Rice growers need to spray standing crops several times a season. Walking the paddy with a knapsack is slow and puts people in the spray, and ordinary tractors crush the rice. A distributor of farm machinery wants a radio-controlled, three-wheeled boom sprayer that it can sell and service through its village dealers. It expects to sell 200 a year. The machine is middle-priced: dealers compare it with hired labour, so cost matters, but a breakdown in the spraying week costs more.

One person fills it, drives it from the bund and washes it down. It works in mud, water and crop chemicals, and climbs earth ramps between fields. Lost radio contact must stop it and hold it. Anyone beside it must be able to stop it, and a dead machine must be movable by hand. A boom that strikes a post must give way and return by itself. Dealers' spare wheels fit four M12 bolts on a 100 mm circle.

| Need | Target |
|---|---|
| Spray liquid | 120 L |
| Spray width | at least 4.8 m |
| Rate at 3.6 km/h | at least 220 L/ha |
| Nozzle height, set by radio | 850 to 1,150 mm |
| Clear height under frame, boom raised | at least 750 mm |
| Rice rows | 250, 300 and 350 mm |
| Speed | at least 4 km/h |
| Ramp, full | climb and hold 10° |
| Turning radius, outermost wheel | at most 2.5 m |
| Push at boom tip before it yields | at most 25 N |
| Width for transport | at most 2.5 m |
| Filling opening | at most 1.9 m high |
| Empty mass | at most 280 kg |
| Supply | 48 V, at most 2.9 kW |
| Spraying time per charge | 2 h |
| Protection | IP54 |

The designer's answer:

**1. What mud and ramps ask of the wheels**

I size for 375 kg full, or 3,680 N. Mud resistance of a quarter of the weight is 920 N, and a 10° ramp adds 640 N. With three driven wheels of 400 mm radius, both together need 1,560 × 0.4 / 3 = 208 N m per wheel.

Each wheel gets an 800 W, 3,000 rpm motor, a 25:1 planetary reducer and a 14:56 bevel pair, 100:1 in all. At 85 % efficiency that gives 216 N m and 30 rpm, or 4.5 km/h. Short peaks are limited to 300 N m.

The alternative is a front castor with two driven rear wheels. These would need 312 N m each on the same ramp, so it loses.

**2. Three lanes through the rice**

The steered front wheel runs on the centreline. The rear wheels must then run a whole number of rows away: 3 × 300 = 900, 4 × 250 = 1,000 or 3 × 350 = 1,050 mm. The rear legs therefore slide on 40 mm square stubs in 48 × 2.5 sleeves. Two screws per sleeve, 185 mm apart, press the stub into one corner and take out the 3 mm of play. A stop nut on a threaded rod ends the travel with 25 mm of stub still beyond the inner screw.

Each wheel hangs on one leg, 120 mm to its side. A two-legged fork would push through the rice on both sides of the wheel.

**3. Motors above the water**

A motor at the axle would put a can 142 mm across and 192 mm long in the rice row, 400 mm above the ground. I put the motors at the top of the legs instead, with a shaft down each 60 mm leg tube to an oil-filled bevel hub.

At 300 N m the shaft carries 75 N m. The pinion has two taper rollers of its own. The axle runs in two 30207 bearings; 1,280 N at a rear wheel loads the outer one with about 2.4 kN. With tooth force, pull and side force it may reach about 9 kN, against a rating of about 50 kN. Oil is filled up to a port just above the pinion's upper bearing.

**4. A front leg that turns with its motor**

A motor standing on the front leg would meet the hood and the steering drive. It hangs ahead of the leg instead, driven through three equal spur gears in a flat case.

The stem turns in two 32008 taper rollers. The tyre meets the ground 40 mm ahead of the steering axis, so a side force of 0.8 times the front wheel's 1,100 N asks for 35 N m, plus the tyre's scrub. A self-locking worm gearmotor gives 100 N m. Steering of ±70° brings the front wheel round on a 2.15 m radius.

**5. A backbone that opens into two rails**

One 50 × 60 × 4 spine leaves room for the turning fork, and two 40 × 50 × 3 rails spread to the rear legs. The front wheel's peak pull is 300 / 0.4 = 750 N, acting about 1.16 m below the spine: 870 N m. With the weight on the front leg I take 1,200 N m. Over the spine's section modulus of about 11.2 cm³ this is 107 MPa, under a third of S355's yield. The welds' fatigue life at such peaks is still to be worked out.

**6. Narrow wheels**

Ten 20 × 1.5 spokes join an 8 mm disc to a 25 × 25 × 2 box rim. The solid rubber tyre is 31 mm wide, with paddles 64 mm wide for grip. It cannot puncture, and it is moulded directly onto the rim.

**7. Liquid low and lengthwise**

The HDPE tank is a drum 516 mm across and 630 mm long, lying on the rear of the frame. The same drum set upright would raise the filler. Two stainless straps hold it in rubber-lined saddles, and a stop at each end takes braking.

The pump gives 16 L/min at 3 bar. Ten nozzles use 7.9 L/min, and the rest stirs the tank.

**8. A boom that stays upright and gives way**

A single pair of arms would tilt the nozzles by 55° over the lift. Two pairs, 610 mm long, form a parallelogram and keep them level. If the whole 22 kg estimated for lift and boom hung at the arm ends, the actuator would need 216 × 0.50 / 0.099 = 1.1 kN at the top, where its lever is shortest. It gives 1.5 kN.

A shear pin in the wing would send someone into the paddy to replace it. Instead, a die spring squeezed 10 mm at 99 N/mm presses a face cam onto two bronze noses. The wing should yield at about 23 N m, which is 16 N at the tip. It swings back from up to 78°, and drops into a second notch at 90° for transport.

**9. Stopping without the processor**

Two stop buttons and the three brake-release switches lie in one loop. Opening it drops the drive contactor, the driver enables, the brake coils and the boom valve. The receiver's failsafe output drops contactor, enables and brakes too. Each spring brake holds 4 N m × 100 / 0.4 = 1,000 N at the tyre. A lever latches it open for pushing, and then the machine can be neither driven nor steered. With its front wheel turned it would only go in a circle, so a hand crank fits a socket in the free end of the steering worm, through a plugged 20 mm hole in the hood's nose. The worm makes 60:1 of the drive's 600:1, so twelve turns bring the wheel back from full lock. At 40 % efficiency, 100 N m at the wheel asks for 100 / (60 × 0.4) = 4.2 N m, or 42 N on a 100 mm arm. The crank is bent from 8 mm hexagon bar, 300 mm long so that its arm swings clear of the front gear case, and travels in the transmitter's shoulder bag. The latched levers keep the steering motor from whirling it round.

Motor cables run under the frame and hang in loops at the legs. The front ones pass a guide on the steering axis, so steering mainly twists them. Hoses to the boom have slack for the whole lift.

**Making 200 a year**

- Frame, legs and arms: sawn tube and laser-cut plate, MIG welded in jigs, powder coated. This needs no press tools.
- Bearing seats in legs and head tube: cut after welding, which would pull them out of line.
- Boom: stainless 304, TIG welded, because it stands in the spray.
- Hub cases: sand-cast A356 with 1.5° draft, then turned. Covers and pinion housings: turned aluminium.
- Shafts: 42CrMo4. Spur gears: hobbed and case-hardened.
- Tank: rotomoulded, with fittings spin-welded from outside.
- Hood and control box: laser-cut aluminium, rolled or folded.
- Bought: motors, reducers, bevel pairs, bearings, actuator, battery, drivers, transmitter, pump, valves and nozzles.

**Assembly and service**

1. Weld and coat the frame.
2. Build the hubs, setting preload and mesh with shims under cover and pinion housing.
3. Bolt hubs to legs, drop in the shafts, then add the rear reducers and motors.
4. Slide in the rear legs; fit the fork, then its gear case, front motor and steering drive.
5. Bolt on the wheels.
6. Fit pump, strainer and regulator, then the tank, its tap and its check valve.
7. Fit control box and battery.
8. Pin on lift, boom and wings; add the hood last.

For service, six screws and the aerial's plug free the hood. A three-way tap drains the tank.

**Check against the brief**

- 120 L: met as drawn, about 122 L, but only with the drum filled to its neck; the first moulding is to be measured.
- Spray width: met, 10 × 530 mm = 5.3 m.
- Rate: met, 7.9 L/min over 318 m²/min is 248 L/ha.
- Nozzle height: met, 745 to 1,304 mm.
- Clear height: met between the legs, about 870 mm at the lowest cable loop; the rear braces, in line with their legs, reach down to 570 mm.
- Rows: met, tyres 900 to 1,050 mm from the centre.
- Speed: met, 4.5 km/h.
- Ramp: met by calculation on firm earth; the slope takes 85 of 216 N m, and 3,000 N of brake stands against 640 N. In mud it takes 208 N m, almost all there is; that and tyre grip are to be tested.
- Turning radius: met, 2.15 m.
- Boom yielding and return: not yet met, for want of the dampers; about 16 N expected without them, to be tested with them fitted. A post within 0.3 m of the hinge also pushes the wing past 78°, where it stays folded: the second notch must give way to a catch set by hand.
- Transport width: met, 2.19 m at the widest track.
- Filling opening: met, 1.73 m.
- Mass: not yet shown; the pieces add up to about 253 kg, and the dampers, catches, winch and larger battery come on top; to be weighed.
- Supply: 48 V met; 2.9 kW only with the power held by the controller, to be tested. The motors' ratings add up to 3 × 800 + 250 + 150 + 60 = 2,860 W, but their losses and 64 W on the 12 V side would pass 2.9 kW if all ran flat out at once. The controller therefore reads the battery's voltage and current, and holds back the traction drivers to keep the total at 2,800 W. Everything else takes about 1 kW at its current limits, so at least 1.8 kW is left for the wheels; that costs speed in deep mud.
- Spraying time: to be tested. 2,880 Wh at about 1,400 W is 2.06 h, with almost no reserve. Aged to 80 %, the battery would give 1.65 h; 2 h then takes a larger one, of about 73 Ah.
- IP54, radio stop and stop buttons: to be tested.
- Pushing by hand: to be tested; the crank sets the front wheel straight with about 42 N. In mud even the empty machine resists with 620 N, too much for one person: a hand winch for the head tube must be added.
- Wheel bolts: met, four M12 on 100 mm.
- Price: not costed; to be worked out for 200 a year and compared with hired labour.

I see three weak spots and accept none. The legs, hubs and rear braces push through the row beside each wheel; the loss is to be measured in standing rice and put to the distributor. Nothing senses an obstacle, so the operator must watch. The transmitter is bought with a stop button and a drive stick that springs back to stop when let go; how far the machine then rolls is to be tested. A released wing swings back with several joules, so people must keep clear. Each hinge needs a damper laid across the pin in line with the open wing: it shortens freely whichever way the wing yields, and resists only lengthening on the return. Its room at the hinge, and that the wing still comes right back, are to be checked. Stability across a slope is also to be tested.

The model that follows still lacks the dampers, catches, winch and larger battery, and I won't release it without them. The transmitter and the crank lie in their bag and the power limit is software, so none of these is drawn.

design.py (build123d, millimetres) builds the pieces and their assembly, and ends with product, the parts list, where each made piece names the folder of its shop programs. Its other words: bodies: what moves as one, the first standing still; joins: how the copies of a body hold; joints: a tree, each at 0 in the pose drawn; stops: copies that meet at the end of a range; loops: pins that close a linkage; couples: gears, screws, belts and cables; followers: pushed along until they touch; rolls: how it runs on the floor; springs: their two ends; cables: drawn only; order: each copy with the way it comes from, and how far; show: about six seconds of the product at work; along: threaded on before the wire is fixed; carries: the load of its use; yearly: how many are made in a year; spec: the ratings, loads, sizes and flows of such a product; drives: what moves each axis; tools: tool points with their payload. Part 1 of 6:

FILE: design.py
"""Three-wheeled, radio-controlled boom sprayer for standing rice, 120 litres.

x is the machine's left, y its rear, z up; the origin lies on the floor under the middle of the rear axle.
"""
from collections import namedtuple
from math import acos, atan, atan2, cos, degrees, hypot, pi, radians, sin, tan

from build123d import *


# A sawn length along z: w by h (h = 0: round, w across), its wall, and the mitres at its two ends.
Tube = namedtuple("Tube", "w h wall length start end", defaults=(0, 0))
UP = (Align.CENTER, Align.CENTER, Align.MIN)
DOWN = (Align.CENTER, Align.CENTER, Align.MAX)
SIDES = (1, -1)


def polar(r, angle):
    return r * cos(radians(angle)), r * sin(radians(angle))


def circle_of(pcd, count, first=0):
    return [polar(pcd / 2, first + k * 360 / count) for k in range(count)]


def corners(x, y):
    return [(x, y), (-x, y), (-x, -y), (x, -y)]


def steps(*rows, lead=0.5, inside=False):
    """A turned outline (r, z) from rows of (diameter, from, to), with a lead-in on every outside edge."""
    way, points = -1 if inside else 1, []
    for k, (d, z0, z1) in enumerate(rows):
        r = d / 2
        proud = [not 0 <= n < len(rows) or way * (d - rows[n][0]) > 2 * lead for n in (k - 1, k + 1)]
        points += [(r - way * lead, z0), (r, z0 + lead)] if proud[0] else [(r, z0)]
        points += [(r, z1 - lead), (r - way * lead, z1)] if proud[1] else [(r, z1)]
    return points


# ---------------------------------------------------------------- layout
WHEELBASE = 2050
WHEEL_R = 400
LEG_X = 860
WHEEL_OFFSET = 120  # leg to the middle of its wheel
STEER_Y = -WHEELBASE + 40
STEER_RANGE, STEER_STOP = 70, 75
CLEAR = {3: 3.4, 4: 4.5, 5: 5.5, 6: 6.6, 8: 9, 10: 11, 12: 13}
PITCH = {3: 0.5, 4: 0.7, 5: 0.8, 6: 1, 8: 1.25, 10: 1.5, 12: 1.75}
CLINCH = {6: (8.7, 11, 4)}  # shank, body, height
STANDOFF = {3: 4.2, 4: 7.1}  # self-clinching
Key = namedtuple("Key", "w h length sunk")  # DIN 6885 A; sunk: depth of the shaft's keyway
KEY_19, KEY_22, KEY_24, KEY_38 = Key(6, 6, 18, 3.5), Key(6, 6, 40, 3.5), Key(8, 7, 36, 4), Key(10, 8, 32, 5)
KEY_HUB, KEY_STEM = Key(10, 8, 63, 5), Key(8, 7, 45, 4)
K6, N7, J7 = 0.015, 0.03, 0.006  # a seat is this much over size on a shaft; under size for a taper cup, and for a ball bearing's outer ring
SOCKET_HEAD = {4: (7, 3), 5: (8.5, 4), 6: (10, 5), 8: (13, 6), 10: (16, 8)}  # ISO 4762: head, key
BUTTON_HEAD = {3: (5.7, 1.65, 2), 4: (7.6, 2.2, 2.5), 5: (9.5, 2.75, 3), 6: (10.5, 3.3, 4)}  # ISO 7380: head, height, key
HEXAGON = {8: (13, 5.3, 6.8, 9.2), 10: (16, 6.4, 8.4, 11.4), 12: (18, 7.5, 10.8, 14.4)}  # flats, head, nut, lock nut
THIN_NUT = {8: 4, 10: 5}  # ISO 4035
WASHER = {6: (6.4, 12, 1.6), 10: (10.5, 20, 2), 12: (13, 24, 2.5)}  # ISO 7089
WIDE_WASHER = {10: (10.5, 30, 2.5), 12: (13, 37, 3)}  # ISO 7093
SHAFT_NUT, SHAFT_NUT_H, SHAFT_PITCH = {25: 38, 35: 52}, 9, 1.5  # KMK 5 and KMK 7
LOCK_SCREW_AT, LOCK_SCREW_KEY = 45, 2.5  # their radial locking screw, between two slots

# ---------------------------------------------------------------- frame
# The front wheel's peak pull and the full tank bend the backbone with 1200 N m: about 105 MPa in spine and rails.
BEAM, RAIL_H, DECK_Z = 40, 50, 1190
RAIL_Z, RAIL_UNDER = DECK_Z - RAIL_H / 2, DECK_Z - RAIL_H
RAIL_SPLAY, RAIL_FRONT_X, RAIL_END_Y = 18, 88, 77
NOSE_PLATE_Y, HOOD_CROSS_Y, MIDDLE_CROSS_Y = -1410, -705, -330
NOSE_PLATE = (230, 64, 10)  # between spine and rails
RAIL_FRONT_Y = NOSE_PLATE_Y + NOSE_PLATE[2]


def rail_x(y):
    return RAIL_FRONT_X + (y - RAIL_FRONT_Y) * tan(radians(RAIL_SPLAY))


def between_rails(y, w, h, wall):
    return Tube(w, h, wall, 2 * rail_x(y) - BEAM / cos(radians(RAIL_SPLAY)), -RAIL_SPLAY, RAIL_SPLAY)


RAIL = Tube(BEAM, RAIL_H, 3, (RAIL_END_Y - RAIL_FRONT_Y) / cos(radians(RAIL_SPLAY)), RAIL_SPLAY, RAIL_SPLAY)
HOOD_CROSS = between_rails(HOOD_CROSS_Y, 30, 30, 2)
MIDDLE_CROSS = between_rails(MIDDLE_CROSS_Y, BEAM, RAIL_H, 2.5)
REAR_CROSS = between_rails(0, BEAM, RAIL_H, 2.5)
# A stub has 3 of play in its sleeve. Two screws on its lower rear corner press it into the sleeve's upper front one
SLEEVE_X, SLEEVE = 340, Tube(48, 48, 2.5, 295)
SLEEVE_SHIFT, SLEEVE_Z = (SLEEVE.w - BEAM) / 2 - SLEEVE.wall, RAIL_UNDER - SLEEVE.w / 2
CLAMP_X, CLAMP_BOSS, CLAMP_SCREW = (430, 615), (30, 12, 20), 35  # the boss: width, height over the corner, thickness
SLEEVE_CORNER = hypot(SLEEVE.w, SLEEVE.h) / 2
CLAMP_FACE = SLEEVE_CORNER + CLAMP_BOSS[1]
STUB_Z = SLEEVE_Z + SLEEVE_SHIFT
STUB_UNDER = STUB_Z - BEAM / 2

HEAD_D, HEAD_Z, HEAD_H, HEAD_BORE = 76, 950, 202, 60
STEER_BEARING = (40, 68, 19)  # 32008
STEER_SEAL = (50, 68, 7)
HEAD_SEAT = STEER_BEARING[2] + STEER_SEAL[2]
HEAD_OUTSIDE = steps((HEAD_D, 0, HEAD_H))
HEAD_ROWS = [(STEER_BEARING[1] - N7, 0, HEAD_SEAT), (HEAD_BORE, HEAD_SEAT, HEAD_H - HEAD_SEAT), (STEER_BEARING[1] - N7, HEAD_H - HEAD_SEAT, HEAD_H)]
HEAD_INSIDE = steps(*HEAD_ROWS, inside=True)
SPINE_SLOPE, SPINE_CUT, SPINE_Z = 16, 22, 1160  # the saw cut lies SPINE_CUT behind the steering axis
SPINE_RUN = NOSE_PLATE_Y - STEER_Y - SPINE_CUT
SPINE = Tube(50, 60, 4, SPINE_RUN / cos(radians(SPINE_SLOPE)), SPINE_SLOPE, SPINE_SLOPE)
SPINE_PLATE = (216, 170, 3)  # one over the spine and one under it lead its bending out to the rails


def spine_z(y, above=0):
    """The height of the spine's axis, or of a plane that lies so far above it."""
    return SPINE_Z - (NOSE_PLATE_Y - y) * tan(radians(SPINE_SLOPE)) + above / cos(radians(SPINE_SLOPE))


def spine_top(y):
    return spine_z(y, SPINE.w / 2)


STRUT_Y, STRUT_Z, STRUT_SLOPE = STEER_Y + HEAD_D / 2, 1112, 26
STRUT_RUN = (STRUT_Z - spine_top(STRUT_Y)) / (tan(radians(STRUT_SLOPE)) + tan(radians(SPINE_SLOPE)))
HEAD_STRUT = Tube(25, 20, 2, STRUT_RUN / cos(radians(STRUT_SLOPE)), -STRUT_SLOPE, 90 - STRUT_SLOPE - SPINE_SLOPE)
POST_Y = -1795
DECK_POST = Tube(60, BEAM, 2, DECK_Z - spine_top(POST_Y), SPINE_SLOPE, 0)
POST_FRONT = POST_Y - DECK_POST.w / 2
RIB_H = 22
STOP_BLOCK, STOP_Z = (16, 16, 44), 928
PLATE, THIN_PLATE = 6, 4
GUIDE_WIRE, GUIDE_R, GUIDE_LEG = 5, 13, 21  # the loops that carry the cables
# A cope: the diameter of the tube that it fits, a point on that tube's axis, and its direction.
SPINE_COPE = (HEAD_D, (0, 0, -SPINE_CUT / cos(radians(SPINE_SLOPE))), (cos(radians(SPINE_SLOPE)), 0, sin(radians(SPINE_SLOPE))))

# ---------------------------------------------------------------- rear legs
LEG_D, LEG_FOOT, LEG_TOP = 60, 152, 775  # the two flange faces, above the axle
FLANGE_D, FLANGE_T, FLANGE_PCD, SPIGOT_D, SPIGOT_H = 108, 10, 88, 58, 12
FLANGE_HOLES = circle_of(FLANGE_PCD, 4, 45)
SHAFT_BEARING = (25, 47, 12)  # 6005
LEG_TUBE = Tube(LEG_D, 0, 3, LEG_TOP - LEG_FOOT - 2 * FLANGE_T)
FLANGE_OUTSIDE = steps((LEG_D - 2 * LEG_TUBE.wall - 0.3, -FLANGE_T - 8, -FLANGE_T), (FLANGE_D, -FLANGE_T, 0),
                       (SPIGOT_D - 0.06, 0, SPIGOT_H))
FLANGE_INSIDE = steps((42, -FLANGE_T - 8, 0), (SHAFT_BEARING[1] - J7, 0, SPIGOT_H), inside=True)
OIL_WAY_D, OIL_WAY_Z = 5, 7  # through the spigot: however the flange is welded on, one of the four meets the hub's level port
OIL_WAYS = [Vector(x, y) for x, y in circle_of(2, 4)]
COPE_CUT = 22  # a coped tube is sawn this far from the leg's axis
# A leg slides from 80 inward, where its gusset nears the sleeve, to TRACK_OUT, where its outer nut meets the stop nut, which is set with
# permanent threadlocker. A tyre then runs 900 to 1050 from the middle, for rows of 300, 250 or 350, and both screws always bear on the stub.
TRACK_OUT, STUB_SPARE = 70, 25
STUB_END_X = CLAMP_X[0] - STUB_SPARE - TRACK_OUT
REAR_STUB = Tube(BEAM, BEAM, 3, LEG_X - COPE_CUT - STUB_END_X)
FRONT_STUB = Tube(BEAM, BEAM, 2, LEG_X - BEAM / 2 - STUB_END_X)
ARM_END_Y = MIDDLE_CROSS_Y - 28
LEG_ARM = Tube(BEAM, BEAM, 2, -ARM_END_Y - COPE_CUT)
BRACE_TOP, BRACE_LEAN, BRACE_SPAN, BRACE_END = (-315, 1040), 31, 500, 18
BRACE_FOOT = (BRACE_TOP[0] + BRACE_SPAN * sin(radians(BRACE_LEAN)), BRACE_TOP[1] - BRACE_SPAN * cos(radians(BRACE_LEAN)))
BRACE = Tube(30, 30, 1.5, BRACE_SPAN + 2 * BRACE_END)
BRACE_SLEEVE = Tube(15, 0, 2, BRACE.h)  # keeps the bolt from crushing the brace
TRACK_ROD_AT, TRACK_ROD, TRACK_LUG_X, TRACK_LUG_T = (-56, STUB_UNDER - 20), 420, 620, 10
STOP_NUT_X = LEG_X + PLATE / 2 + HEXAGON[12][2] + TRACK_OUT
ARM_COPE = (LEG_D, (0, 0, -COPE_CUT), (1, 0, 0))
STUB_COPE = (LEG_D, (0, 0, REAR_STUB.length + COPE_CUT), (1, 0, 0))
BRACE_HOLE = 10.5
BRACE_HOLES = [BRACE_END, BRACE_END + BRACE_SPAN]

# ---------------------------------------------------------------- hub; z runs along the axle from the leg to the wheel
# At the 300 N m peak the teeth carry 4.2 kN and 1040 MPa, and the pinion gives way by 0.03. No key in a loose seat bears more than 110 MPa.
AXLE_BEARING, PINION_BEARING = (35, 72, 18.25), (25, 47, 15)  # 30207, 32005
AXLE_SEAL = (35, 55, 10)
BEVEL_MODULE, PINION_TEETH, CROWN_TEETH, BEVEL_FACE, BEVEL_SHIFT = 3, 14, 56, 25, 0.35
CASE_D, CASE_HALF, CASE_BORE, CASE_FLOOR, CASE_NECK, DRAFT = 190, 44, 178, 35, 92, 1.5
NOSE_D, NOSE_FROM, NOSE_END = 88, 50, 78
CROWN_BACK, CROWN_WEB, CROWN_SEAT, WHEEL_BEARING_Z = -38, (24, 32), 38, 42
# The shims under the cover and under the pinion's housing set preload and mesh, and change without pulling a bearing.
# The one behind the case's cup is picked once, from the measured depth of the seat; that cup drives out from the seal's side.
SHIM_T, CUP_SHIM = 0.5, (56, 71.8)  # DIN 988
CUP_STOP = WHEEL_BEARING_Z + AXLE_BEARING[2] + SHIM_T
CASE_INSIDE = steps((CASE_BORE, -CASE_HALF, CASE_FLOOR), (AXLE_BEARING[1] - N7, CASE_FLOOR, CUP_STOP),
                    (62, CUP_STOP, CUP_STOP + 4), (AXLE_SEAL[1], CUP_STOP + 4, NOSE_END), lead=1, inside=True)
COVER_PCD, COVER_BOSS = 192, 17
COVER_SCREWS = circle_of(COVER_PCD, 6)
COVER_D, COVER_T, COVER_SPIGOT, COVER_BACK = 206, 8, 9, -65
COVER_FACE, COVER_CUP_STOP = -CASE_HALF - SHIM_T, CROWN_BACK - AXLE_BEARING[2]
COVER_OUTSIDE = steps((NOSE_D, COVER_BACK, COVER_FACE - COVER_T), (COVER_D, COVER_FACE - COVER_T, COVER_FACE),
                      (CASE_BORE - 0.08, COVER_FACE, COVER_FACE + COVER_SPIGOT), lead=0.8)
COVER_FLOOR, COVER_WEB = (32.5, COVER_CUP_STOP - 4), -42  # a puller's claws reach behind the cup
COVER_INSIDE = [COVER_FLOOR, *steps((2 * COVER_FLOOR[0], COVER_FLOOR[1], COVER_CUP_STOP), (AXLE_BEARING[1] - N7, COVER_CUP_STOP, COVER_WEB),
                                    (CASE_BORE - 12, COVER_WEB, COVER_FACE + COVER_SPIGOT), inside=True)[2:]]
DRAIN_PLUG, OIL_THREAD = (0, -74), (10, 1)
COVER_RING, FLANGE_RING, FLANGE_RING_SEAT, HOUSING_RING = (173, 3), (SPIGOT_D, 2), (63.6, 1.6), (54, 2)  # all O-rings are squeezed 20 %
COVER_GROOVE, HOUSING_GROOVE = (173.2, COVER_FACE + 2.5, 4), (54.8, 112, 2.7)  # root, from, width
# The axle's bolt draws the hub onto a cone of 1 in 10, which holds 340 N m before the key bears.
CONE_FROM, HUB_FROM, AXLE_END, HUB_TO, AXLE_WASHER = 80, 82, 148, 150, (46, 8)


def cone_r(z):
    return (AXLE_BEARING[0] - (z - CONE_FROM) / 10) / 2


AXLE_OUTSIDE = [*steps((AXLE_BEARING[0] + K6, CROWN_BACK - 17, CROWN_BACK), (CROWN_SEAT + 2 * K6, CROWN_BACK, 0), (44, 0, WHEEL_BEARING_Z),
                       (AXLE_BEARING[0] + K6, WHEEL_BEARING_Z, CONE_FROM + 0.35))[:-2],
                *[(cone_r(z), z) for z in (CONE_FROM - 10 * K6, AXLE_END - 0.5)], (cone_r(AXLE_END) - 0.5, AXLE_END)]
HUB_SEAT = 32  # the cone's mean size, from which the key is sunk
AXLE_KEYS = [(KEY_38, CROWN_SEAT, CROWN_BACK / 2), (KEY_HUB, HUB_SEAT, (HUB_FROM + AXLE_END - 1) / 2)]
DISC_T, DISC_D, WHEEL_PILOT = 8, 176, 52  # the fingers between the spokes carry the tyre's side force
HUB_FACE, HUB_FLANGE_T = WHEEL_OFFSET - DISC_T / 2, 12
HUB_OUTSIDE = steps((50, HUB_FROM, HUB_FACE - HUB_FLANGE_T), (122, HUB_FACE - HUB_FLANGE_T, HUB_FACE), (WHEEL_PILOT, HUB_FACE, HUB_FACE + DISC_T + 1),
                    (48, HUB_FACE + DISC_T + 1, HUB_TO))
HUB_INSIDE = [(cone_r(HUB_FROM) + 0.5, HUB_FROM), *[(cone_r(z), z) for z in (HUB_FROM + 0.5, HUB_TO)]]
# The disc is clamped bare, under hardened washers: at 25 kN a bolt its friction holds 750 N m.
WHEEL_BOLTS = circle_of(100, 4, 45)  # four M12 on PCD 100
# Rolling under 1280 N makes a range of 33 MPa at a spoke's rim weld and 26 in the rim there; such welds bear 37 without end. The rim's seam
# lies RIM_SEAM degrees beside a spoke, where it bends little. Its walls bear 13 MPa, and the tyre is pressed at 6.
SPOKES, SPOKE_FROM, RIM_R, RIM_SEAM = 10, 68, 372, 4
RIM = Tube(25, 25, 2, 0)
SPOKE = Tube(20, 0, 1.5, RIM_R - RIM.w - SPOKE_FROM - 0.2)
SPOKE_ANGLES = [k * 360 / SPOKES for k in range(SPOKES)]
SPOKE_CAP_T, RIM_VENT = 2, 4  # a welded cap shuts each spoke; while it is welded, the spoke breathes into the rim
RIM_VENTS = [((*polar(RIM_R - RIM.w, a - RIM_SEAM), 0), (*polar(1, a - RIM_SEAM), 0)) for a in SPOKE_ANGLES]
TYRE_CROWN, TYRE_CHEEK, TYRE_WRAP, LUGS, LUG_SPAN, LUG_T = 12, 3, 12, 24, 64, 14
FOOT_THREAD, COVER_THREAD = 24, 15
AXLE_THREAD, AXLE_BORE = 30, (18, 90)  # the axle is drilled light from its inner end: across, deep

# ---------------------------------------------------------------- drive shaft and motor; z runs up the leg from the axle
# The pinion runs in two taper rollers in a housing of its own; a keyed sleeve couples it to the shaft
PINION_BACK, PINION_NUT_Z, HOUSING_FROM, HOUSING_SEAT = 87, 139, 90.5, 134
CASE_TOP, SPIGOT_RECESS = HOUSING_SEAT - SHIM_T, SPIGOT_H + 0.5
CASE_PORT = [(SPIGOT_D / 2, CASE_BORE / 2 - 8), (SPIGOT_D / 2, CASE_TOP - 1), (SPIGOT_D / 2 + 1, CASE_TOP)]
HOUSING_OUTSIDE = steps((SPIGOT_D - 0.06, HOUSING_FROM, HOUSING_SEAT), (FLANGE_D, HOUSING_SEAT, LEG_FOOT))
CUP_STOPS = (PINION_BACK + PINION_BEARING[2], PINION_NUT_Z - PINION_BEARING[2])
HOUSING_INSIDE = steps((PINION_BEARING[1] - N7, HOUSING_FROM, CUP_STOPS[0]), (40, *CUP_STOPS), (PINION_BEARING[1] - N7, CUP_STOPS[1], LEG_FOOT - SPIGOT_RECESS),
                       (SPIGOT_D, LEG_FOOT - SPIGOT_RECESS, LEG_FOOT - FLANGE_RING_SEAT[1]), (FLANGE_RING_SEAT[0], LEG_FOOT - FLANGE_RING_SEAT[1], LEG_FOOT),
                       lead=0.4, inside=True)
# Gear oil is pumped in at the drain plug until it shows at the level port, which lies over the upper taper roller: both run in oil, and the
# leg is the air space. The port is in line with the nut's locking screw, which a straight key reaches before the hub goes onto its leg.
LEVEL_Z, LEVEL_FLAT, LEVEL_BORE, LEVEL_THREAD, LEVEL_DRILLED = PINION_NUT_Z + SHAFT_NUT_H / 2, FLANGE_D / 2 - 1.5, 7, 10, 13
LEVEL_PORT = Plane((-LEVEL_FLAT, 0, LEVEL_Z), x_dir=(0, 1, 0), z_dir=(-1, 0, 0)).location
COUPLING_FROM, COUPLING_L, COUPLING_D, COUPLING_BORE, COUPLING_GRIP = 150, 90, 36, 22, 44
COUPLING_TO = COUPLING_FROM + COUPLING_L
COUPLING_OUTSIDE, COUPLING_INSIDE = steps((COUPLING_D, 0, COUPLING_L)), steps((COUPLING_BORE, 0, COUPLING_L), inside=True)
PINION_KEY_Z, FOOT_KEY_Z = COUPLING_FROM + COUPLING_GRIP / 2, COUPLING_TO - COUPLING_GRIP / 2
SHAFT_FOOT, STUB_D, SHAFT_TOP, LEG_PLAY = COUPLING_TO - COUPLING_GRIP, 24, LEG_TOP + 54, 1
STUB_FROM = LEG_TOP + SPIGOT_H
# The front shaft hangs in a ball bearing, and is thick for the gear that overhangs it. A rear shaft floats between sleeve and reducer.
SHAFT_D, SHAFT_SHOULDER, REAR_SHAFT_D = 36, 29, 25
SHAFT_OUTSIDE = steps((COUPLING_BORE - 0.03, SHAFT_FOOT, COUPLING_TO + LEG_PLAY), (SHAFT_D, COUPLING_TO + LEG_PLAY, LEG_TOP - 3),
                      (SHAFT_SHOULDER, LEG_TOP - 3, LEG_TOP), (SHAFT_BEARING[0] + K6, LEG_TOP, STUB_FROM - 0.5), (STUB_D - 0.02, STUB_FROM - 0.5, SHAFT_TOP))
REAR_SHAFT_OUTSIDE = steps((COUPLING_BORE - 0.03, SHAFT_FOOT, COUPLING_TO), (REAR_SHAFT_D, COUPLING_TO, STUB_FROM - 0.5),
                           (STUB_D - 0.02, STUB_FROM - 0.5, SHAFT_TOP), lead=0.6)
GEAR_MODULE, GEAR_TEETH, GEAR_FACE, GEAR_BACKLASH = 2.5, 25, 20, 0.15
GEAR_HUB_D, GEAR_HUB, GEAR_TOP = 38, 12, 26  # the hub reaches so far below and above the teeth's underside
CLIP_24 = (22.9, 29, 1.2)  # DIN 471: groove, outside, thickness
CLIP_GROOVE = 1.3
SHAFT_GROOVE = (CLIP_24[0], STUB_FROM + GEAR_HUB + GEAR_TOP)
TOP_KEY_Z = STUB_FROM + (GEAR_HUB + GEAR_TOP) / 2
SHAFT_KEYS = [(KEY_22, COUPLING_BORE, FOOT_KEY_Z), (KEY_24, STUB_D, TOP_KEY_Z)]
REDUCER_H, REDUCER_RATIO, REDUCER_RIBS, MOTOR_FLANGE = 80, 25, 8, 130
MOTOR_SCREWS = circle_of(118, 4, 45)
MOTOR_D, MOTOR_RIBS, MOTOR_RIBBED, MOTOR_H = 142, 40, (25, 143), 192
MOTOR_GLAND, BRAKE_GLAND, MOTOR_GLAND_WAY = (22, 14, 118), (12, 10, 94), (*polar(1, 45), 0)  # a gland: across, how far it stands out, its height
MOTOR_SHAFT, MOTOR_SHAFT_D, MOTOR_SPIGOT = 23, 19, 80
CAP_SCREWS = [Plane((*polar(MOTOR_D / 2 - 4, a), MOTOR_RIBBED[1] + 14), z_dir=(*polar(1, a), 0)) for a in range(45, 360, 90)]
# A quarter turn of the lever on a motor's cap latches its brake open; a dead machine is then pushed, or towed by its head tube.
# The lever's spindle also opens a switch in the stop loop, so nothing drives until all three levers are back
RELEASE_AT, RELEASE_D, RELEASE_LEVER, RELEASE_SWITCH = (30, 0), 10, (50, 14, 5), (10, 20, 5.5)
CARRIER_FROM, CARRIER_TO = SPIGOT_RECESS + 0.5, 56

# ---------------------------------------------------------------- fork and transfer case
CROWN_T, CROWN_Z, TOP_CROWN_T = 12, STOP_Z, 8
LEG_FROM_STEM = (WHEEL_OFFSET, -WHEELBASE - STEER_Y)
LEG_TOP_Z = WHEEL_R + LEG_TOP
LOWER_CONE_Z, UPPER_CONE_Z = HEAD_Z + STEER_SEAL[2], HEAD_Z + HEAD_H - STEER_SEAL[2]
STEM_NUT_Z, STEM_THREAD, STEM_NECK, STEM_END_D, STEM_TOP = 1154, (35, SHAFT_PITCH), 30, 25, 1348
# The lowest nut sets the bearings. The other two clamp the upper crown where the leg puts it; its hole leaves 1.5 all round.
STEM_NUTS, CROWN_HOLE = [STEM_NUT_Z, LEG_TOP_Z - SHAFT_NUT_H, LEG_TOP_Z + TOP_CROWN_T], 38
WORM_Z, WORM_SIZE, WORM_H, WORM_SCREWS = 1280, 96, 70, corners(36, 36)
THREAD_FROM, THREAD_TO, WORM_SEAT = STEM_NUT_Z - 4, STEM_NUTS[2] + SHAFT_NUT_H + 4, WORM_Z + 0.5
STEM_ROWS = [(STEER_BEARING[0], CROWN_Z - 5, CROWN_Z + CROWN_T), (STEER_SEAL[0], CROWN_Z + CROWN_T, LOWER_CONE_Z),
             (STEER_BEARING[0] + K6, LOWER_CONE_Z, LOWER_CONE_Z + 25), (STEER_BEARING[0] - 0.03, LOWER_CONE_Z + 25, THREAD_FROM),
             (STEM_THREAD[0], THREAD_FROM, THREAD_TO), (STEM_NECK, THREAD_TO, WORM_SEAT), (STEM_END_D - 0.04, WORM_SEAT, STEM_TOP)]
STEM_OUTSIDE = steps(*[(d, a - HEAD_Z, b - HEAD_Z) for d, a, b in STEM_ROWS], lead=1)
STEM_RELIEF = (32.6, THREAD_FROM - HEAD_Z, 3)  # root, from, width
STEM_KEY_Z = 1315
SPACER_H = STEM_NUT_Z - UPPER_CONE_Z
SPACER_OUTSIDE, SPACER_INSIDE = steps((STEER_SEAL[0], 0, SPACER_H)), steps((STEER_BEARING[0] + 0.1, 0, SPACER_H), inside=True)
GEAR_PITCH = GEAR_MODULE * GEAR_TEETH
TRANSFER_WAY = 180 + 6 * 360 / GEAR_TEETH  # from leg to motor in plan: a whole number of teeth from the shaft's key
TRANSFER_Z = LEG_TOP_Z + TOP_CROWN_T
TRANSFER_W, TRANSFER_H, TRANSFER_FLOOR, GEAR_ROOM, SHAFT_HOLE = 116, 56, 14, 71, 42
# The leg's recess is the deeper: the crown's plate comes 0.35 over or under, and the case must seat on it, clear of spigot and bearing.
TRANSFER_RECESSES = [SPIGOT_H - TOP_CROWN_T + room for room in (0.7, 0.2)]  # over the leg, over the reducer
TRANSFER_LID_T, HEAD_ROOM, HEAD_ROOM_R = 5, 12, 9  # the reducer's screws seat on the case, in a pocket under the lid
FLANGE_THREAD, LID_THREAD_DEPTH, LID_EDGE = 24, 17, TRANSFER_W / 2 - 9
LID_SCREWS = [(-LID_EDGE, 0), (2 * GEAR_PITCH + LID_EDGE, 0), *[(k * GEAR_PITCH, s * LID_EDGE) for k in range(3) for s in SIDES]]
MOTOR_SIDE_HOLES = [(x + 2 * GEAR_PITCH, y) for x, y in FLANGE_HOLES]
SHAFT_PLACES = [(0, 0), (2 * GEAR_PITCH, 0)]
GEAR_Z = WHEEL_R + STUB_FROM + GEAR_HUB
GEAR_TIP = GEAR_PITCH + 2 * GEAR_MODULE
GEAR_OUTSIDE = steps((GEAR_HUB_D, -GEAR_HUB, 0), (GEAR_TIP, 0, GEAR_FACE), (GEAR_HUB_D, GEAR_FACE, GEAR_TOP))
GEAR_INSIDE = steps((STUB_D, -GEAR_HUB, GEAR_TOP), inside=True)
IDLER_PIN, IDLER_BORE, IDLER_FOOT, IDLER_TIP = 16, 22, 14, 12  # needle bearing HK1620: 15 kN, for 4.8 at peak torque
THRUST_WASHER = (16.2, 30, 2)
IDLER_COLLAR = GEAR_Z + GEAR_FACE + 0.3 - TRANSFER_Z
IDLER_ROWS = [(IDLER_FOOT + 0.04, 1, TRANSFER_FLOOR), (IDLER_PIN - 0.005, TRANSFER_FLOOR, IDLER_COLLAR), (28, IDLER_COLLAR, TRANSFER_H - 0.5),
              (IDLER_TIP - 0.03, TRANSFER_H - 0.5, TRANSFER_H + TRANSFER_LID_T)]  # pressed into the case, and borne in the lid
IDLER_PIN_OUTSIDE = steps(*IDLER_ROWS, lead=0.3)
IDLER_OUTSIDE, IDLER_INSIDE = steps((GEAR_TIP, 0, GEAR_FACE)), steps((IDLER_BORE, 0, GEAR_FACE), inside=True)
INPUT_FOOT, INPUT_COLLAR = LEG_TOP - SHAFT_TOP, -SPIGOT_H  # from the case's underside
INPUT_GEAR = GEAR_Z - GEAR_HUB - TRANSFER_Z
INPUT_BEARING = INPUT_GEAR - SHAFT_BEARING[2]
INPUT_OUTSIDE = steps((STUB_D - 0.02, INPUT_FOOT, INPUT_COLLAR), (SHAFT_SHOULDER, INPUT_COLLAR, INPUT_BEARING),
                      (SHAFT_BEARING[0] + K6, INPUT_BEARING, INPUT_GEAR - 0.5), (STUB_D - 0.02, INPUT_GEAR - 0.5, WHEEL_R + SHAFT_TOP - TRANSFER_Z))
INPUT_KEYS = [INPUT_FOOT + KEY_24.length / 2 + 3, WHEEL_R + TOP_KEY_Z - TRANSFER_Z]
INPUT_GROOVE = (CLIP_24[0], GEAR_Z + GEAR_TOP - TRANSFER_Z)
PILOT_FLOOR = 4.3
PILOT_OUTSIDE = steps((SPIGOT_D - 0.06, 0, PILOT_FLOOR + SHAFT_BEARING[2]))
PILOT_INSIDE = steps((SHAFT_HOLE, 0, PILOT_FLOOR), (SHAFT_BEARING[1] - J7, PILOT_FLOOR, PILOT_FLOOR + SHAFT_BEARING[2]), inside=True)
# The steering gearmotor rides on the stem. Its bracket is a torque arm, which a grommet holds on a post; the sleeve in the grommet is
# clamped where it falls, 1.5 either way. The 150 N m peak is 1170 N there, and 65 MPa in post and stay.
STAY_TURN, STAY_REACH, STAY_T, STAY_W, STAY_POST, STAY_THREAD = 102, 128, 12, 60, 25, 22
GROMMET, GROMMET_LIP, GROMMET_SLEEVE = (20, 30, 34), 4, (13, 13)  # bore, waist, lips; the sleeve's bore and length
STAY_TOP = WORM_Z - PLATE / 2 - GROMMET_SLEEVE[1] / 2
STAY_POST_H = STAY_TOP - HEAD_Z - HEAD_H
STAY_SCREW_AT = polar(STAY_REACH, STAY_TURN)
WORM_MOTOR = (38, 36, 190)  # x and z of the motor's axis, y of its end
# A hand crank turns the worm of a dead machine: the hexagon in the worm's free end (flats, depth), and the hole in the hood's nose before it
CRANK_SOCKET, CRANK_HOLE = (8, 12), 20
SENSOR_SCREWS = [(s * 21, 0) for s in SIDES]

# ---------------------------------------------------------------- hood; its pieces share the top of the seam as their origin
HOOD_W, HOOD_R, HOOD_T = 344, 42, 1.5
SEAM_Y, SEAM_Z, SEAM_GAP = -1293, 1512, 0.2
HOOD_RISE, HOOD_FALL, NOSE_LEAN = 3.4, 1.8, 14
NOSE_Y, NOSE_CHIN, HOOD_END_Y, HOOD_SKIRT = -2050, 1279, -652, 1168
ARCH = [(-1935, 1265), (-1872, 1240), (-1852, 1185)]
WINDOW = [(-1229, HOOD_SKIRT), (-1229, 1276), (-790, 1412), (-734, 1372), (-734, DECK_Z + 3)]
HOOD_TAB = [(-1336, HOOD_SKIRT), (-1326, 1116), (-1308, 1110), (-1299, HOOD_SKIRT)]
HOOD_SCREWS = [(-1790, 1212), (-1330, 1212), (-693, 1216)]
HOOD_CLIP, HOOD_CLIP_LEAN = (28, 64, 2), 20  # under the front screws
AERIAL_AT = (-85, -1905)
HOOD_SIDE = Plane((0, -SEAM_Y, -SEAM_Z), x_dir=(0, 1, 0), z_dir=(1, 0, 0))  # takes the machine's y and z
RISE = Vector(0, *polar(1, HOOD_RISE))
FALL = Vector(0, *polar(1, -HOOD_FALL))
LEAN = Vector(0, *polar(1, 90 - NOSE_LEAN))
NOSE_TOP = RISE * ((NOSE_Y - SEAM_Y) / RISE.Y)
SEAM_WAY, MITRE_WAY = (RISE + FALL).normalized(), (RISE + LEAN).normalized()
AERIAL_SEAT = Plane(RISE * ((AERIAL_AT[1] - SEAM_Y) / RISE.Y) + Vector(AERIAL_AT[0], 0, 0), x_dir=(1, 0, 0), z_dir=(0, -RISE.Z, RISE.Y)).location
CRANK_SEAT = Plane(NOSE_TOP + LEAN * ((WORM_Z + WORM_MOTOR[1] - SEAM_Z - NOSE_TOP.Z) / LEAN.Z) + Vector(WORM_MOTOR[0], 0, 0),
                   x_dir=(1, 0, 0), z_dir=(0, -LEAN.Z, LEAN.Y)).location

# ---------------------------------------------------------------- battery and control box
SHEET, TRAY_W = 2, HOOD_W - 2 * HOOD_T
TRAY_END_Y, TRAY_FLANGE_END, TRAY_H = -1170, -1285, 40
SHELF_Y, SHELF_FLANGE_Y, SHELF_H = (-790, -660), -726, 44
BATTERY, BATTERY_Y = (250, 480, 215), -1550
PAD_T, PAD_GAP = 6, 4  # the straps seat on the tray, and press the pack into a pad of soft closed-cell foam: free, and squeezed
BATTERY_Z = DECK_Z + SHEET + PAD_GAP
BATTERY_STOP = (20, 20, 3, 120)  # an angle at either end: legs, wall, length
BATTERY_STRAP_Y, BATTERY_STRAP_W, BATTERY_SCREW_X = (-1690, -1470), 30, 148
BATTERY_HAT = (BATTERY[0] / 2 + 3, BATTERY[2] + PAD_GAP, BATTERY_SCREW_X + 11)  # inside half width and height, toe
BOX, BOX_Y, BOX_Z, BOX_LID_H = (280, 490, 188), -974, 1232, 22
ISOLATORS = corners(95, 220)
BOX_FLANGE, BOX_VENT_AT = 22, (-220, 22)  # the end walls' flanges carry the lid's screws, outside its seal
BOX_LID_SCREWS = corners(100, BOX[1] / 2 + 14)
STOP_BUTTON_AT, MAIN_SWITCH_AT, CHARGE_SOCKET_AT = (20, 60), (126, 95), (198, 42)  # y, z on the left wall
METERS, METER_CUT = [(80, 28), (146, 28)], (38, 20)
PANEL_HOLE, PANEL_DEPTH, METER_DEPTH = 22.5, 44, 20
# Units on the box's floor: size, where each stands, and the keyed sockets on its top. Two M5 screws hold each from below.
# Each kind of socket has a shape and a key of its own, and takes no plug of another kind: w by h or round, and where the key's rib lies.
# A power plug has both its poles, and goes in one way only. The fuse block's two rows leave 25 between them for the fingers.
Unit = namedtuple("Unit", "size places sockets")
BATTERY_IN, CONTACTOR_LOOP, SWITCH_LOOP, POLE_PITCH, SOCKET_H = (16, 32, -4), (16, 32, 0), (16, 32, 4), 16, 8
TRACTION_FEED, CHARGE_IN, STEERING_FEED, AUXILIARY_FEED, CONVERTER_FEED = (18, 11, -5), (18, 11, 5), (14, 9, -3), (14, 9, 3), (11, 10, 0)
MOTOR_OUT, STEERING_OUT, PUMP_OUT, LIFT_OUT, COAX = (16, 0, 0), (14, 0, 0), (12, 0, 0), (10, 0, 0), (8, 0, 0)
BUS, LOGIC_FEED, COIL, RADIO = (9, 8, 0), (12, 7, 2), (7, 6, 0), (12, 6, -2)
TRACTION_DRIVER = Unit((74, 130, 48), [(x, -143) for x in (0, 86, -86)], [(-25, 53, TRACTION_FEED), (-7, 53, BUS), (7, 53, BUS), (26, 53, MOTOR_OUT)])
STEERING_DRIVER = Unit((66, 84, 34), [(-84, -32)], [(-26, 30, BUS), (-14, 30, BUS), (2, 30, STEERING_FEED), (21, 30, STEERING_OUT)])
AUXILIARY_DRIVER = Unit((74, 100, 40), [(-96, 150)], [(-28, 38, BUS), (-12, 38, AUXILIARY_FEED), (6, 38, LIFT_OUT), (25, 38, PUMP_OUT)])
CONVERTER = Unit((44, 110, 40), [(-33, 165)], [(-10, 42, CONVERTER_FEED), (10, 42, LOGIC_FEED)])
CONTACTOR = Unit((52, 60, 60), [(80, -36)], [(-8, 10, CONTACTOR_LOOP), (16, 18, COIL)])
FUSE_WAYS = {"battery": (21, -44, BATTERY_IN), "contactor": (21, 0, CONTACTOR_LOOP), "switch": (21, 44, SWITCH_LOOP),
             **{name: (-21, 18 * k, kind) for k, (name, kind) in enumerate((
                 ("right", TRACTION_FEED), ("left", TRACTION_FEED), ("front", TRACTION_FEED), ("steering", STEERING_FEED),
                 ("auxiliary", AUXILIARY_FEED), ("charge", CHARGE_IN), ("converter", CONVERTER_FEED)), -3)}}
FUSE_BLOCK = Unit((64, 128, 34), [(0, -9)], list(FUSE_WAYS.values()))
RECEIVER = Unit((34, 56, 20), [(102, 160)], [(0, -12, RADIO), (0, 16, COAX)])
BOX_UNITS = [TRACTION_DRIVER, STEERING_DRIVER, AUXILIARY_DRIVER, CONVERTER, CONTACTOR, FUSE_BLOCK, RECEIVER]
UNIT_SCREWS = [[(x, y + s * (u.size[1] / 2 - 10)) for x, y in u.places for s in SIDES] for u in BOX_UNITS]
BOARD, BOARD_AT, BOARD_HOLES, STANDOFF_H = (80, 120, 1.6), (34, 165), corners(35, 55), 10
PLUGS = {"supply": (-22, 52), "valve": (-21, -53), "coil": (-6, -53), "left stop": (22, -53), "right stop": (8, -53),
         "front brake": (-28, 6), "left brake": (-28, -7), "right brake": (-28, -20),
         "angle": (33, -40), "drivers": (33, -22), "battery": (33, -2), "receiver": (33, 20), "meters": (33, 40)}  # on the board
ENTRY_PITCH, ENTRY_W = 17, 26
ENTRY_BORES = [(12, 7, 8, 12, 5), (5, 12, 7, 7, 5, 5), (8, 5, 5, 8)]  # left, right, front; each bore grips its cable
FLOOR_ENTRIES, FRONT_ENTRY_Z = [(55, 76), (-63, 76)], 120
STRAP_NUTS = [(s * BATTERY_SCREW_X, y) for y in BATTERY_STRAP_Y for s in SIDES]
FEET = [(x, BOX_Y + y) for x, y in ISOLATORS]
ISOLATOR_H = BOX_Z - DECK_Z - SHEET
LID_SEAL_T, LID_GAP, LID_PLAY = 6, 4, 2.5  # the lid seats on standoffs and squeezes the foam by a third; its skirt stands clear
BATTERY_POSTS = [(s * 42, BATTERY[1] / 2 - 40) for s in SIDES]

# ---------------------------------------------------------------- tank and plumbing
TANK_R, TANK_HALF, TANK_DOME, TANK_CORNER, TANK_WALL = 258, 303, 12, 36, 4.5
TANK_Y, TANK_Z = -280, 1454
STRAP_Y, STRAP_W, STRAP_T, STRAP_GROOVE = 185, 45, 0.8, 5
NECK_D, NECK_TOP, NECK_BORE, LID_D, LID_H = 198, 265, 150, 202, 25
LID_THREAD, LID_SEAT, BASKET_SEAT, RING_TOP = (140, 4), 11, -16, 6  # from the top of the neck
WET_GASKET, WET_GAP = 2.5, 2  # the lid's gasket: free, and squeezed
SUMP_Y, SUMP, SUMP_DEPTH = 72, (150, 76), 279
OUTLET_Y, RETURN_Y, PORT_D, PORT_DROP = -245, -171, 34, 14  # two G3/4 bosses, spin-welded from outside like the lid's ring
JET_D, JET_Z = 3, 45  # over the sump's underside
TANK_STOP_Y, CRADLE_X, CRADLE = 308, 188, (40, 40, 3)  # a stop 1.5 before either end of the tank takes its 1100 N in a brake stop
TANK_STOP = Tube(20, 50, 1.5, 2 * CRADLE_X)
CRADLE_Y = [TANK_Y - s * (TANK_STOP_Y + TANK_STOP.w) for s in SIDES]
CRADLE_FIXING_Z, CRADLE_FIXINGS = 22, [(0, 10), (-100, 6), (100, 6)]  # from the tank's middle, and their threads; they take accessories
CRADLE_FIXING_HOLE = {10: CLEAR[10], 6: 6}
STRAP_FOOT, STRAP_TOE, STRAP_BEND, STRAP_BOLT_X, CLEAT_W = (199, 1212), 232, 1.2, 216, 28  # each foot is set on its bolt between two nuts
SADDLE_HALF, SADDLE_W, SADDLE_T, LINER_T = 40, 40, 3, 3
LINER_R = TANK_R - STRAP_GROOVE
PUMP_PLATE_Z, PUMP_PLATE_T, PUMP_PLATE_X = RAIL_UNDER + 6, 3, 255
PIPE_Z = 1104
STRAINER_AT, REGULATOR_AT, PUMP_AT = (154, OUTLET_Y), (-208, OUTLET_Y), (120, -85)
HANGER_SCREWS = [(27, 19), (-27, 19)]
CRADLE_LENGTH = CRADLE_Y[1] - CRADLE_Y[0]
CRADLE_HOLES = [TANK_Y + s * STRAP_Y - CRADLE_Y[0] for s in SIDES]
HANGERS = [(x + dx, y + dy) for x, y in (STRAINER_AT, REGULATOR_AT, PUMP_AT) for dx, dy in HANGER_SCREWS]
TANK_PORTS = [(0, y - TANK_Y) for y in (OUTLET_Y, RETURN_Y)]
SUMP_Z = TANK_Z - SUMP_DEPTH
G34 = 26.44
TAP_Y, RETURN_TURN = OUTLET_Y - 78, 215
# The tap has three ways. Lever forward, the tank feeds the pump; to the left it is shut off; to the right it empties through the drain hose,
# at 16 L/min. A check valve on the return keeps the tank shut on that side too
TAP_BALL, TAP_BORE, TAP_HALF, TAP_TIP = 42, 15, 26, 58
ELBOW_THREAD, CHECK_BODY, CHECK_TIP = (32, 48), 72, 100  # from the port's axis
HANG = PIPE_Z - PUMP_PLATE_Z  # the plumbing's units count from the underside of the pump plate
BOOM_PORT_Z = -76
PUMP_HEAD, PUMP_MOTOR = (96, 80, 102), (90, 150, -56)  # the motor: across, long, and the height of its axis

# ---------------------------------------------------------------- lift and boom
LIFT_Y, LIFT_Z, LIFT_GAP = 95, 1232, 200
LIFT_SPAN, LIFT_POSE, LIFT_RANGE = 610, 25, (-20, 35)  # degrees from level
ARM_X, ARM_END, CROSS_AT = 555, 20, 320
LIFT_ARM = Tube(30, 30, 1.5, LIFT_SPAN + 2 * ARM_END)
UPPER_CROSS = Tube(40, 30, 3, 2 * ARM_X - LIFT_ARM.w)  # deep along the actuator, whose 800 N make 60 MPa in it
LOWER_CROSS, CROSS_LUG_W = Tube(30, 0, 1.5, UPPER_CROSS.length), 64
PIVOT_D, PIVOT_L, BUSH_D, BUSH_L, BOSS_D = 12, 40, 14, 12, 19
BOSS_L = PIVOT_L - 3.2  # two bush flanges, and 1.2 of play for the welded widths
BOSS_OUTSIDE, BOSS_INSIDE = steps((BOSS_D - 0.1, 0, BOSS_L)), steps((BUSH_D, 0, BOSS_L), inside=True)
CHEEK_X = ARM_X + PIVOT_L / 2 + WASHER[10][2]
RAM_FOOT, RAM_EYE, RAM_LUG = (70, 1060), 25, (0, -40)  # the rod's eye lies RAM_LUG from the cross tube
VALVE_X = -70
BOOM_Z = LIFT_Z - LIFT_GAP + LIFT_SPAN * sin(radians(LIFT_POSE))
BOOM_PIVOT_Y, BOOM_BACK = LIFT_Y + LIFT_SPAN * cos(radians(LIFT_POSE)), 42
BOOM_Y = BOOM_PIVOT_Y + BOOM_BACK
FOLD_X, FOLD_BACK, TIP_X = 980, 38, 2420
FOLD_RANGE = (-40, 90)  # forward and rearward
UPRIGHT_FROM = -53  # heights on the boom count from its lower tube
UPRIGHT = Tube(25, 25, 1.5, 300)
BOOM_TUBE = Tube(20, 0, 2, 2 * FOLD_X - UPRIGHT.w)
LUG_Z, HINGE_T, WING_STOP_Z, HORN_W = (-48, 236), 8, 24, 16
KNUCKLE_D, KNUCKLE_FROM, KNUCKLE_TO = 22, -22, 178
KNUCKLE_L, KNUCKLE_BORE = KNUCKLE_TO - KNUCKLE_FROM, 13
KNUCKLE_OUTSIDE = steps((KNUCKLE_D, 0, KNUCKLE_L))
KNUCKLE_INSIDE = steps((BUSH_D, 0, BUSH_L), (KNUCKLE_BORE, BUSH_L, KNUCKLE_L - BUSH_L), (BUSH_D, KNUCKLE_L - BUSH_L, KNUCKLE_L), inside=True)
WING_CUT = 4  # the wing's tube is sawn this far from the pin's axis
WING_TUBE = Tube(BOOM_TUBE.w, 0, BOOM_TUBE.wall, TIP_X - FOLD_X - WING_CUT)
STAY_Z, STAY_SLOPE, STAY_CUT = 160, 30, 6
WING_STAY = Tube(18, 0, 1.2, (STAY_Z - 4) / sin(radians(STAY_SLOPE)) - STAY_CUT, -STAY_SLOPE, 90 - STAY_SLOPE)
# A die spring presses each wing's cam track onto two fixed noses: 10 mm at 99 N/mm, set by the pin's nut. The open wing stands in a notch, on no
# stop, and gives way to either side at 23 N m (16 N at the tip). From up to 78 degrees it swings back by itself; beyond, it drops into the notch for
# transport. It comes back with about 6.5 J, which the notch's other flank takes up within 20 degrees, at under 30 N m (45 MPa in the wing's tube).
CAM_D, CAM_BORE, CAM_BASE, CAM_BACK, CAM_BLUNT = 40, 23, 3, 9, 0.4  # the noses are blunt, so that they seat on both flanks
CAM_TRACK = [(0, 0), (6, 0.8), (16, 3.6), (78, 10.6), (84, 9), (90, 8.2)]  # degrees from the open notch, and depth below it
CAM_NOSE = [(0, CAM_BLUNT), CAM_TRACK[1], (51, 13.4)]
CAM_Z, CAM_LIFT = LUG_Z[0] + HINGE_T + CAM_BASE + CAM_NOSE[-1][1], max(depth for angle, depth in CAM_TRACK) - CAM_BLUNT
CAM_FOOT = (24, 19, 7)  # it clocks the noses in the lower lug, where it is brazed: across, over its flats, long
SPRING_Z, SPRING_OD, SPRING_ID, SPRING_FITTED = KNUCKLE_TO + 1 + WIDE_WASHER[12][2], 32, 16, 54
SPRING_GUIDE_D, SPRING_GUIDE_H = 33, 10  # spring and guide drop in through the upper lug

SPRING_GUIDE_OUTSIDE = steps((SPRING_ID - 0.4, -8, 0), (SPRING_GUIDE_D, 0, SPRING_GUIDE_H))
SPRING_GUIDE_INSIDE = steps((PIVOT_D + 0.1, -8, SPRING_GUIDE_H), inside=True)
PIN_Z, PIN_L, PIN_THREAD = SPRING_Z + SPRING_FITTED + SPRING_GUIDE_H, 320, 49
E_CLIP = (9, 18.5, 1.1)  # DIN 6799
NOZZLE_PITCH = 530
NOZZLE_X = [(k - 4.5) * NOZZLE_PITCH for k in range(10)]
NOZZLE_INLET, NOZZLE_SCREWS, TEE_Z = (-12, 23), [(4, 15), (4, -15)], 88
HOSE_BORE = 6
NOZZLE_END, INLET_TOP = -56, 28
WING_COPE = (KNUCKLE_D, (0, 0, -WING_CUT), (1, 0, 0))
STAY_COPES = [(KNUCKLE_D, (0, 0, -STAY_CUT), (cos(radians(STAY_SLOPE)), 0, -sin(radians(STAY_SLOPE)))),
              (WING_TUBE.w, (0, 0, STAY_Z / sin(radians(STAY_SLOPE)) - STAY_CUT), (sin(radians(STAY_SLOPE)), 0, cos(radians(STAY_SLOPE))))]
PIVOT_HOLE, PIVOT_THREAD = 10.3, 23
ARM_HOLES = [ARM_END, ARM_END + LIFT_SPAN]
CROSS_Y, CROSS_Z = LIFT_Y + polar(CROSS_AT, LIFT_POSE)[0], LIFT_Z + polar(CROSS_AT, LIFT_POSE)[1]
RAM_HEAD = (CROSS_Y + RAM_LUG[0], CROSS_Z + RAM_LUG[1])
RAM_LENGTH = hypot(RAM_HEAD[0] - RAM_FOOT[0], RAM_HEAD[1] - RAM_FOOT[1])
RAM_BARREL, RAM_ROD = 262, 220
CLEVIS_GRIP = RAM_EYE + 1 + 2 * THIN_PLATE + 0.5
VALVE_SCREWS = [(0, -45), (0, -85)]
VALVE_IN_Z, VALVE_OUT_Z = -150, -112


# ================================================================ sketches and features that many pieces share
def tube_section(tube):
    with BuildSketch() as section:
        if tube.h:
            RectangleRounded(tube.w, tube.h, 2 * tube.wall)
            RectangleRounded(tube.w - 2 * tube.wall, tube.h - 2 * tube.wall, tube.wall, mode=Mode.SUBTRACT)
        else:
            Circle(tube.w / 2)
            Circle(tube.w / 2 - tube.wall, mode=Mode.SUBTRACT)
    return section.sketch


def sawn(tube):
    with BuildPart() as length:
        extrude(Pos(0, 0, -2 * tube.w) * tube_section(tube), tube.length + 4 * tube.w)
        for z, mitre, keep in ((0, tube.start, Keep.TOP), (tube.length, tube.end, Keep.BOTTOM)):
            split(bisect_by=Plane((0, 0, z), z_dir=(-sin(radians(mitre)), 0, cos(radians(mitre)))), keep=keep)
    return length.part


def half_section(outside, inside=None):
    """The face that is revolved about z; both outlines rise in z."""
    inside = inside or [(0, outside[0][1]), (0, outside[-1][1])]
    with BuildSketch(Plane.XZ) as section:
        with BuildLine():
            Polyline(*outside, *inside[::-1], close=True)
        make_face()
    return section.sketch


def outline(points, radius=0, holes=(), plane=Plane.XY):
    """A polygon with (x, y, d) holes. A corner is rounded by radius, or by a third number of its own."""
    with BuildSketch(plane) as sketch:
        with BuildLine():
            Polyline(*[p[:2] for p in points], close=True)
        make_face()
        for p in points:
            if r := p[2] if len(p) > 2 else radius:
                fillet(sketch.vertices().sort_by_distance((*p[:2], 0))[0], r)
        for x, y, d in holes:
            with Locations((x, y)):
                Circle(d / 2, mode=Mode.SUBTRACT)
    return sketch.sketch


def strip(points, radius, t, plane):
    """The section of bent sheet: points run along the outside of the bends or the inside, the metal lies to their left."""
    with BuildSketch(plane) as section:
        with BuildLine():
            path = Polyline(*points)
            face = Wire(path.edges())
        for k in range(1, len(points) - 1):
            a, b = Vector(points[k]) - Vector(points[k - 1]), Vector(points[k + 1]) - Vector(points[k])
            face = face.fillet_2d(radius + t * (a.cross(b).Z > 0), [face.vertices().sort_by_distance((*points[k], 0))[0]])
        add(band(face, t, Vector(points[0])))
    return section.sketch


def band(path, t, start):
    """The face between a chain of lines and arcs and its parallel, t to the left."""
    near, far, at = [], [], start
    edges = list(path.edges())
    while edges:
        edge = min(edges, key=lambda e: min((e @ 0 - at).length, (e @ 1 - at).length))
        edges.remove(edge)
        way = 1 if (edge @ 0 - at).length < (edge @ 1 - at).length else -1
        spots = (0, 0.5, 1)[::way]
        moved = [edge @ u + Vector(0, 0, way).cross(edge % u) * t for u in spots]
        near.append(edge)
        far.append(Edge.make_line(moved[0], moved[2]) if edge.geom_type == GeomType.LINE else Edge.make_three_point_arc(*moved))
        at = edge @ spots[2]
    return Face(Wire([*near, Edge.make_line(at, far[-1] @ 1), *far, Edge.make_line(far[0] @ 0, start)]))


def rod(d, start, way, length):
    return Solid.make_cylinder(d / 2, length, Plane(start, z_dir=way))


def holes(d, places, z0, z1):
    return [rod(d, (x, y, z0), (0, 0, 1), z1 - z0) for x, y in places]


def cross_holes(d, heights, way=(0, 1, 0)):
    return [rod(d, Vector(0, 0, z) - Vector(way) * 50, way, 100) for z in heights]


def tap_depths(m, thread):
    """Depth of the full thread and of the drilled hole under it."""
    return thread, thread + 3 * PITCH[m]


def tapped(m, thread, start, way):
    """A blind tapped hole, with its drilled end."""
    core, drilled = (m - PITCH[m]) / 2, tap_depths(m, thread)[1]
    with BuildPart() as hole:
        revolve(half_section([(m / 2, 0), (m / 2, thread), (core, thread), (core, drilled), (0.01, drilled + core * tan(radians(20)))]), Axis.Z)
    return Plane(start, z_dir=way).location * hole.part


def keyseat(key, d, z):
    """The pocket for a key in a shaft of diameter d, facing +x."""
    with BuildPart() as pocket:
        with BuildSketch(Plane.YZ.offset(d / 2 - key.sunk)):
            with Locations((0, z)):
                SlotOverall(key.length, key.w, rotation=90)
        extrude(amount=key.h)
    return pocket.part


def keyway_top(key, d):
    return d / 2 - key.sunk + key.h + 0.3


def keyway(key, d, z0, z1):
    return Solid.make_box(keyway_top(key, d), key.w, z1 - z0, Plane((0, -key.w / 2, z0)))


def groove(root, z, width, outside=200):
    return Solid.revolve(half_section([(outside / 2, z), (outside / 2, z + width)], [(root / 2, z), (root / 2, z + width)]).face(), 360, Axis.Z)


def ring(bore, d, z0, z1):
    return half_section([(d / 2, z0), (d / 2, z1)], [(bore / 2, z0), (bore / 2, z1)])


def stack(*rows):
    """An outline (r, z) from rows of (diameter, from, to), with square edges."""
    return [(d / 2, z) for d, z0, z1 in rows for z in (z0, z1)]


def flank(module, teeth, shift, backlash, r_from, r_to, count=6):
    """(radius, half of the tooth's angle) along an involute of 20 degrees."""
    pitch, alpha = module * teeth / 2, radians(20)
    base, involute = pitch * cos(alpha), lambda a: tan(a) - a
    half = (pi * module / 2 + 2 * shift * module * tan(alpha) - backlash) / (2 * pitch) + involute(alpha)
    radii = [max(r_from, base) + (r_to - max(r_from, base)) * (k / (count - 1)) ** 1.5 for k in range(count)]
    return [(r_from, half)] * (r_from < base) + [(r, half - involute(acos(base / r))) for r in radii]


def tooth_gap(side, teeth):
    """The wire round one gap, which lies on +x."""
    right = [Vector(*polar(r, 180 / teeth - degrees(half))) for r, half in side]
    left = [Vector(p.X, -p.Y) for p in right]
    foot = len(side) - 6
    edges = [Edge.make_spline(half[foot:]) for half in (right, left)]
    edges += [Edge.make_line(half[0], half[1]) for half in (right, left) if foot]
    return Wire([*edges, Edge.make_line(left[0], right[0]), Edge.make_line(left[-1], right[-1])])


def spur_gaps():
    side = flank(GEAR_MODULE, GEAR_TEETH, 0, GEAR_BACKLASH, GEAR_PITCH / 2 - 1.25 * GEAR_MODULE, GEAR_TIP / 2 + 0.6)
    gap = Solid.extrude(Face(tooth_gap(side, GEAR_TEETH)), (0, 0, GEAR_FACE))
    return [Rot(0, 0, (k + 0.5) * 360 / GEAR_TEETH) * gap for k in range(GEAR_TEETH)]


def bevel_teeth(teeth, mate, shift, phase):
    """A bevel gear with its apex at the origin and its back toward +z: (r, z) of toe and heel at tip and root, and its gaps."""
    cone, reach = atan(teeth / mate), BEVEL_MODULE * hypot(teeth, mate) / 2
    along, across = Vector(sin(cone), 0, cos(cone)), Vector(cos(cone), 0, -sin(cone))
    back_r, toe = reach * tan(cone), 1 - BEVEL_FACE / reach
    tip, root = BEVEL_MODULE * (1 + shift), -BEVEL_MODULE * (1.25 - shift)
    virtual = teeth / cos(cone)
    gap = tooth_gap(flank(BEVEL_MODULE, virtual, shift, 0.15, back_r + root, back_r + tip + 0.9), virtual)
    heel = Plane(along * reach - across * back_r, x_dir=across, z_dir=along) * gap
    cutter = Solid.make_loft([heel.scale(f, about=(0, 0, 0)) for f in (toe - 0.03, 1.01)], ruled=True)
    spot = lambda f, h: (((along * reach + across * h) * f).X, ((along * reach + across * h) * f).Z)
    return ([spot(toe, root - 1), spot(toe, tip), spot(1, tip), spot(1, root - 2)],
            [Rot(0, 0, (k + phase) * 360 / teeth) * cutter for k in range(teeth)])


# ================================================================ frame
def make_head_tube():
    with BuildPart() as p:
        revolve(half_section(HEAD_OUTSIDE, HEAD_INSIDE), Axis.Z)
    return p.part


def cope(d, at, way):
    return rod(d, Vector(at) - Vector(way) * 80, way, 160)


def make_spine():
    with BuildPart() as p:
        add(sawn(SPINE))
        add(cope(*SPINE_COPE), mode=Mode.SUBTRACT)
    return p.part


def make_head_strut():
    return sawn(HEAD_STRUT)
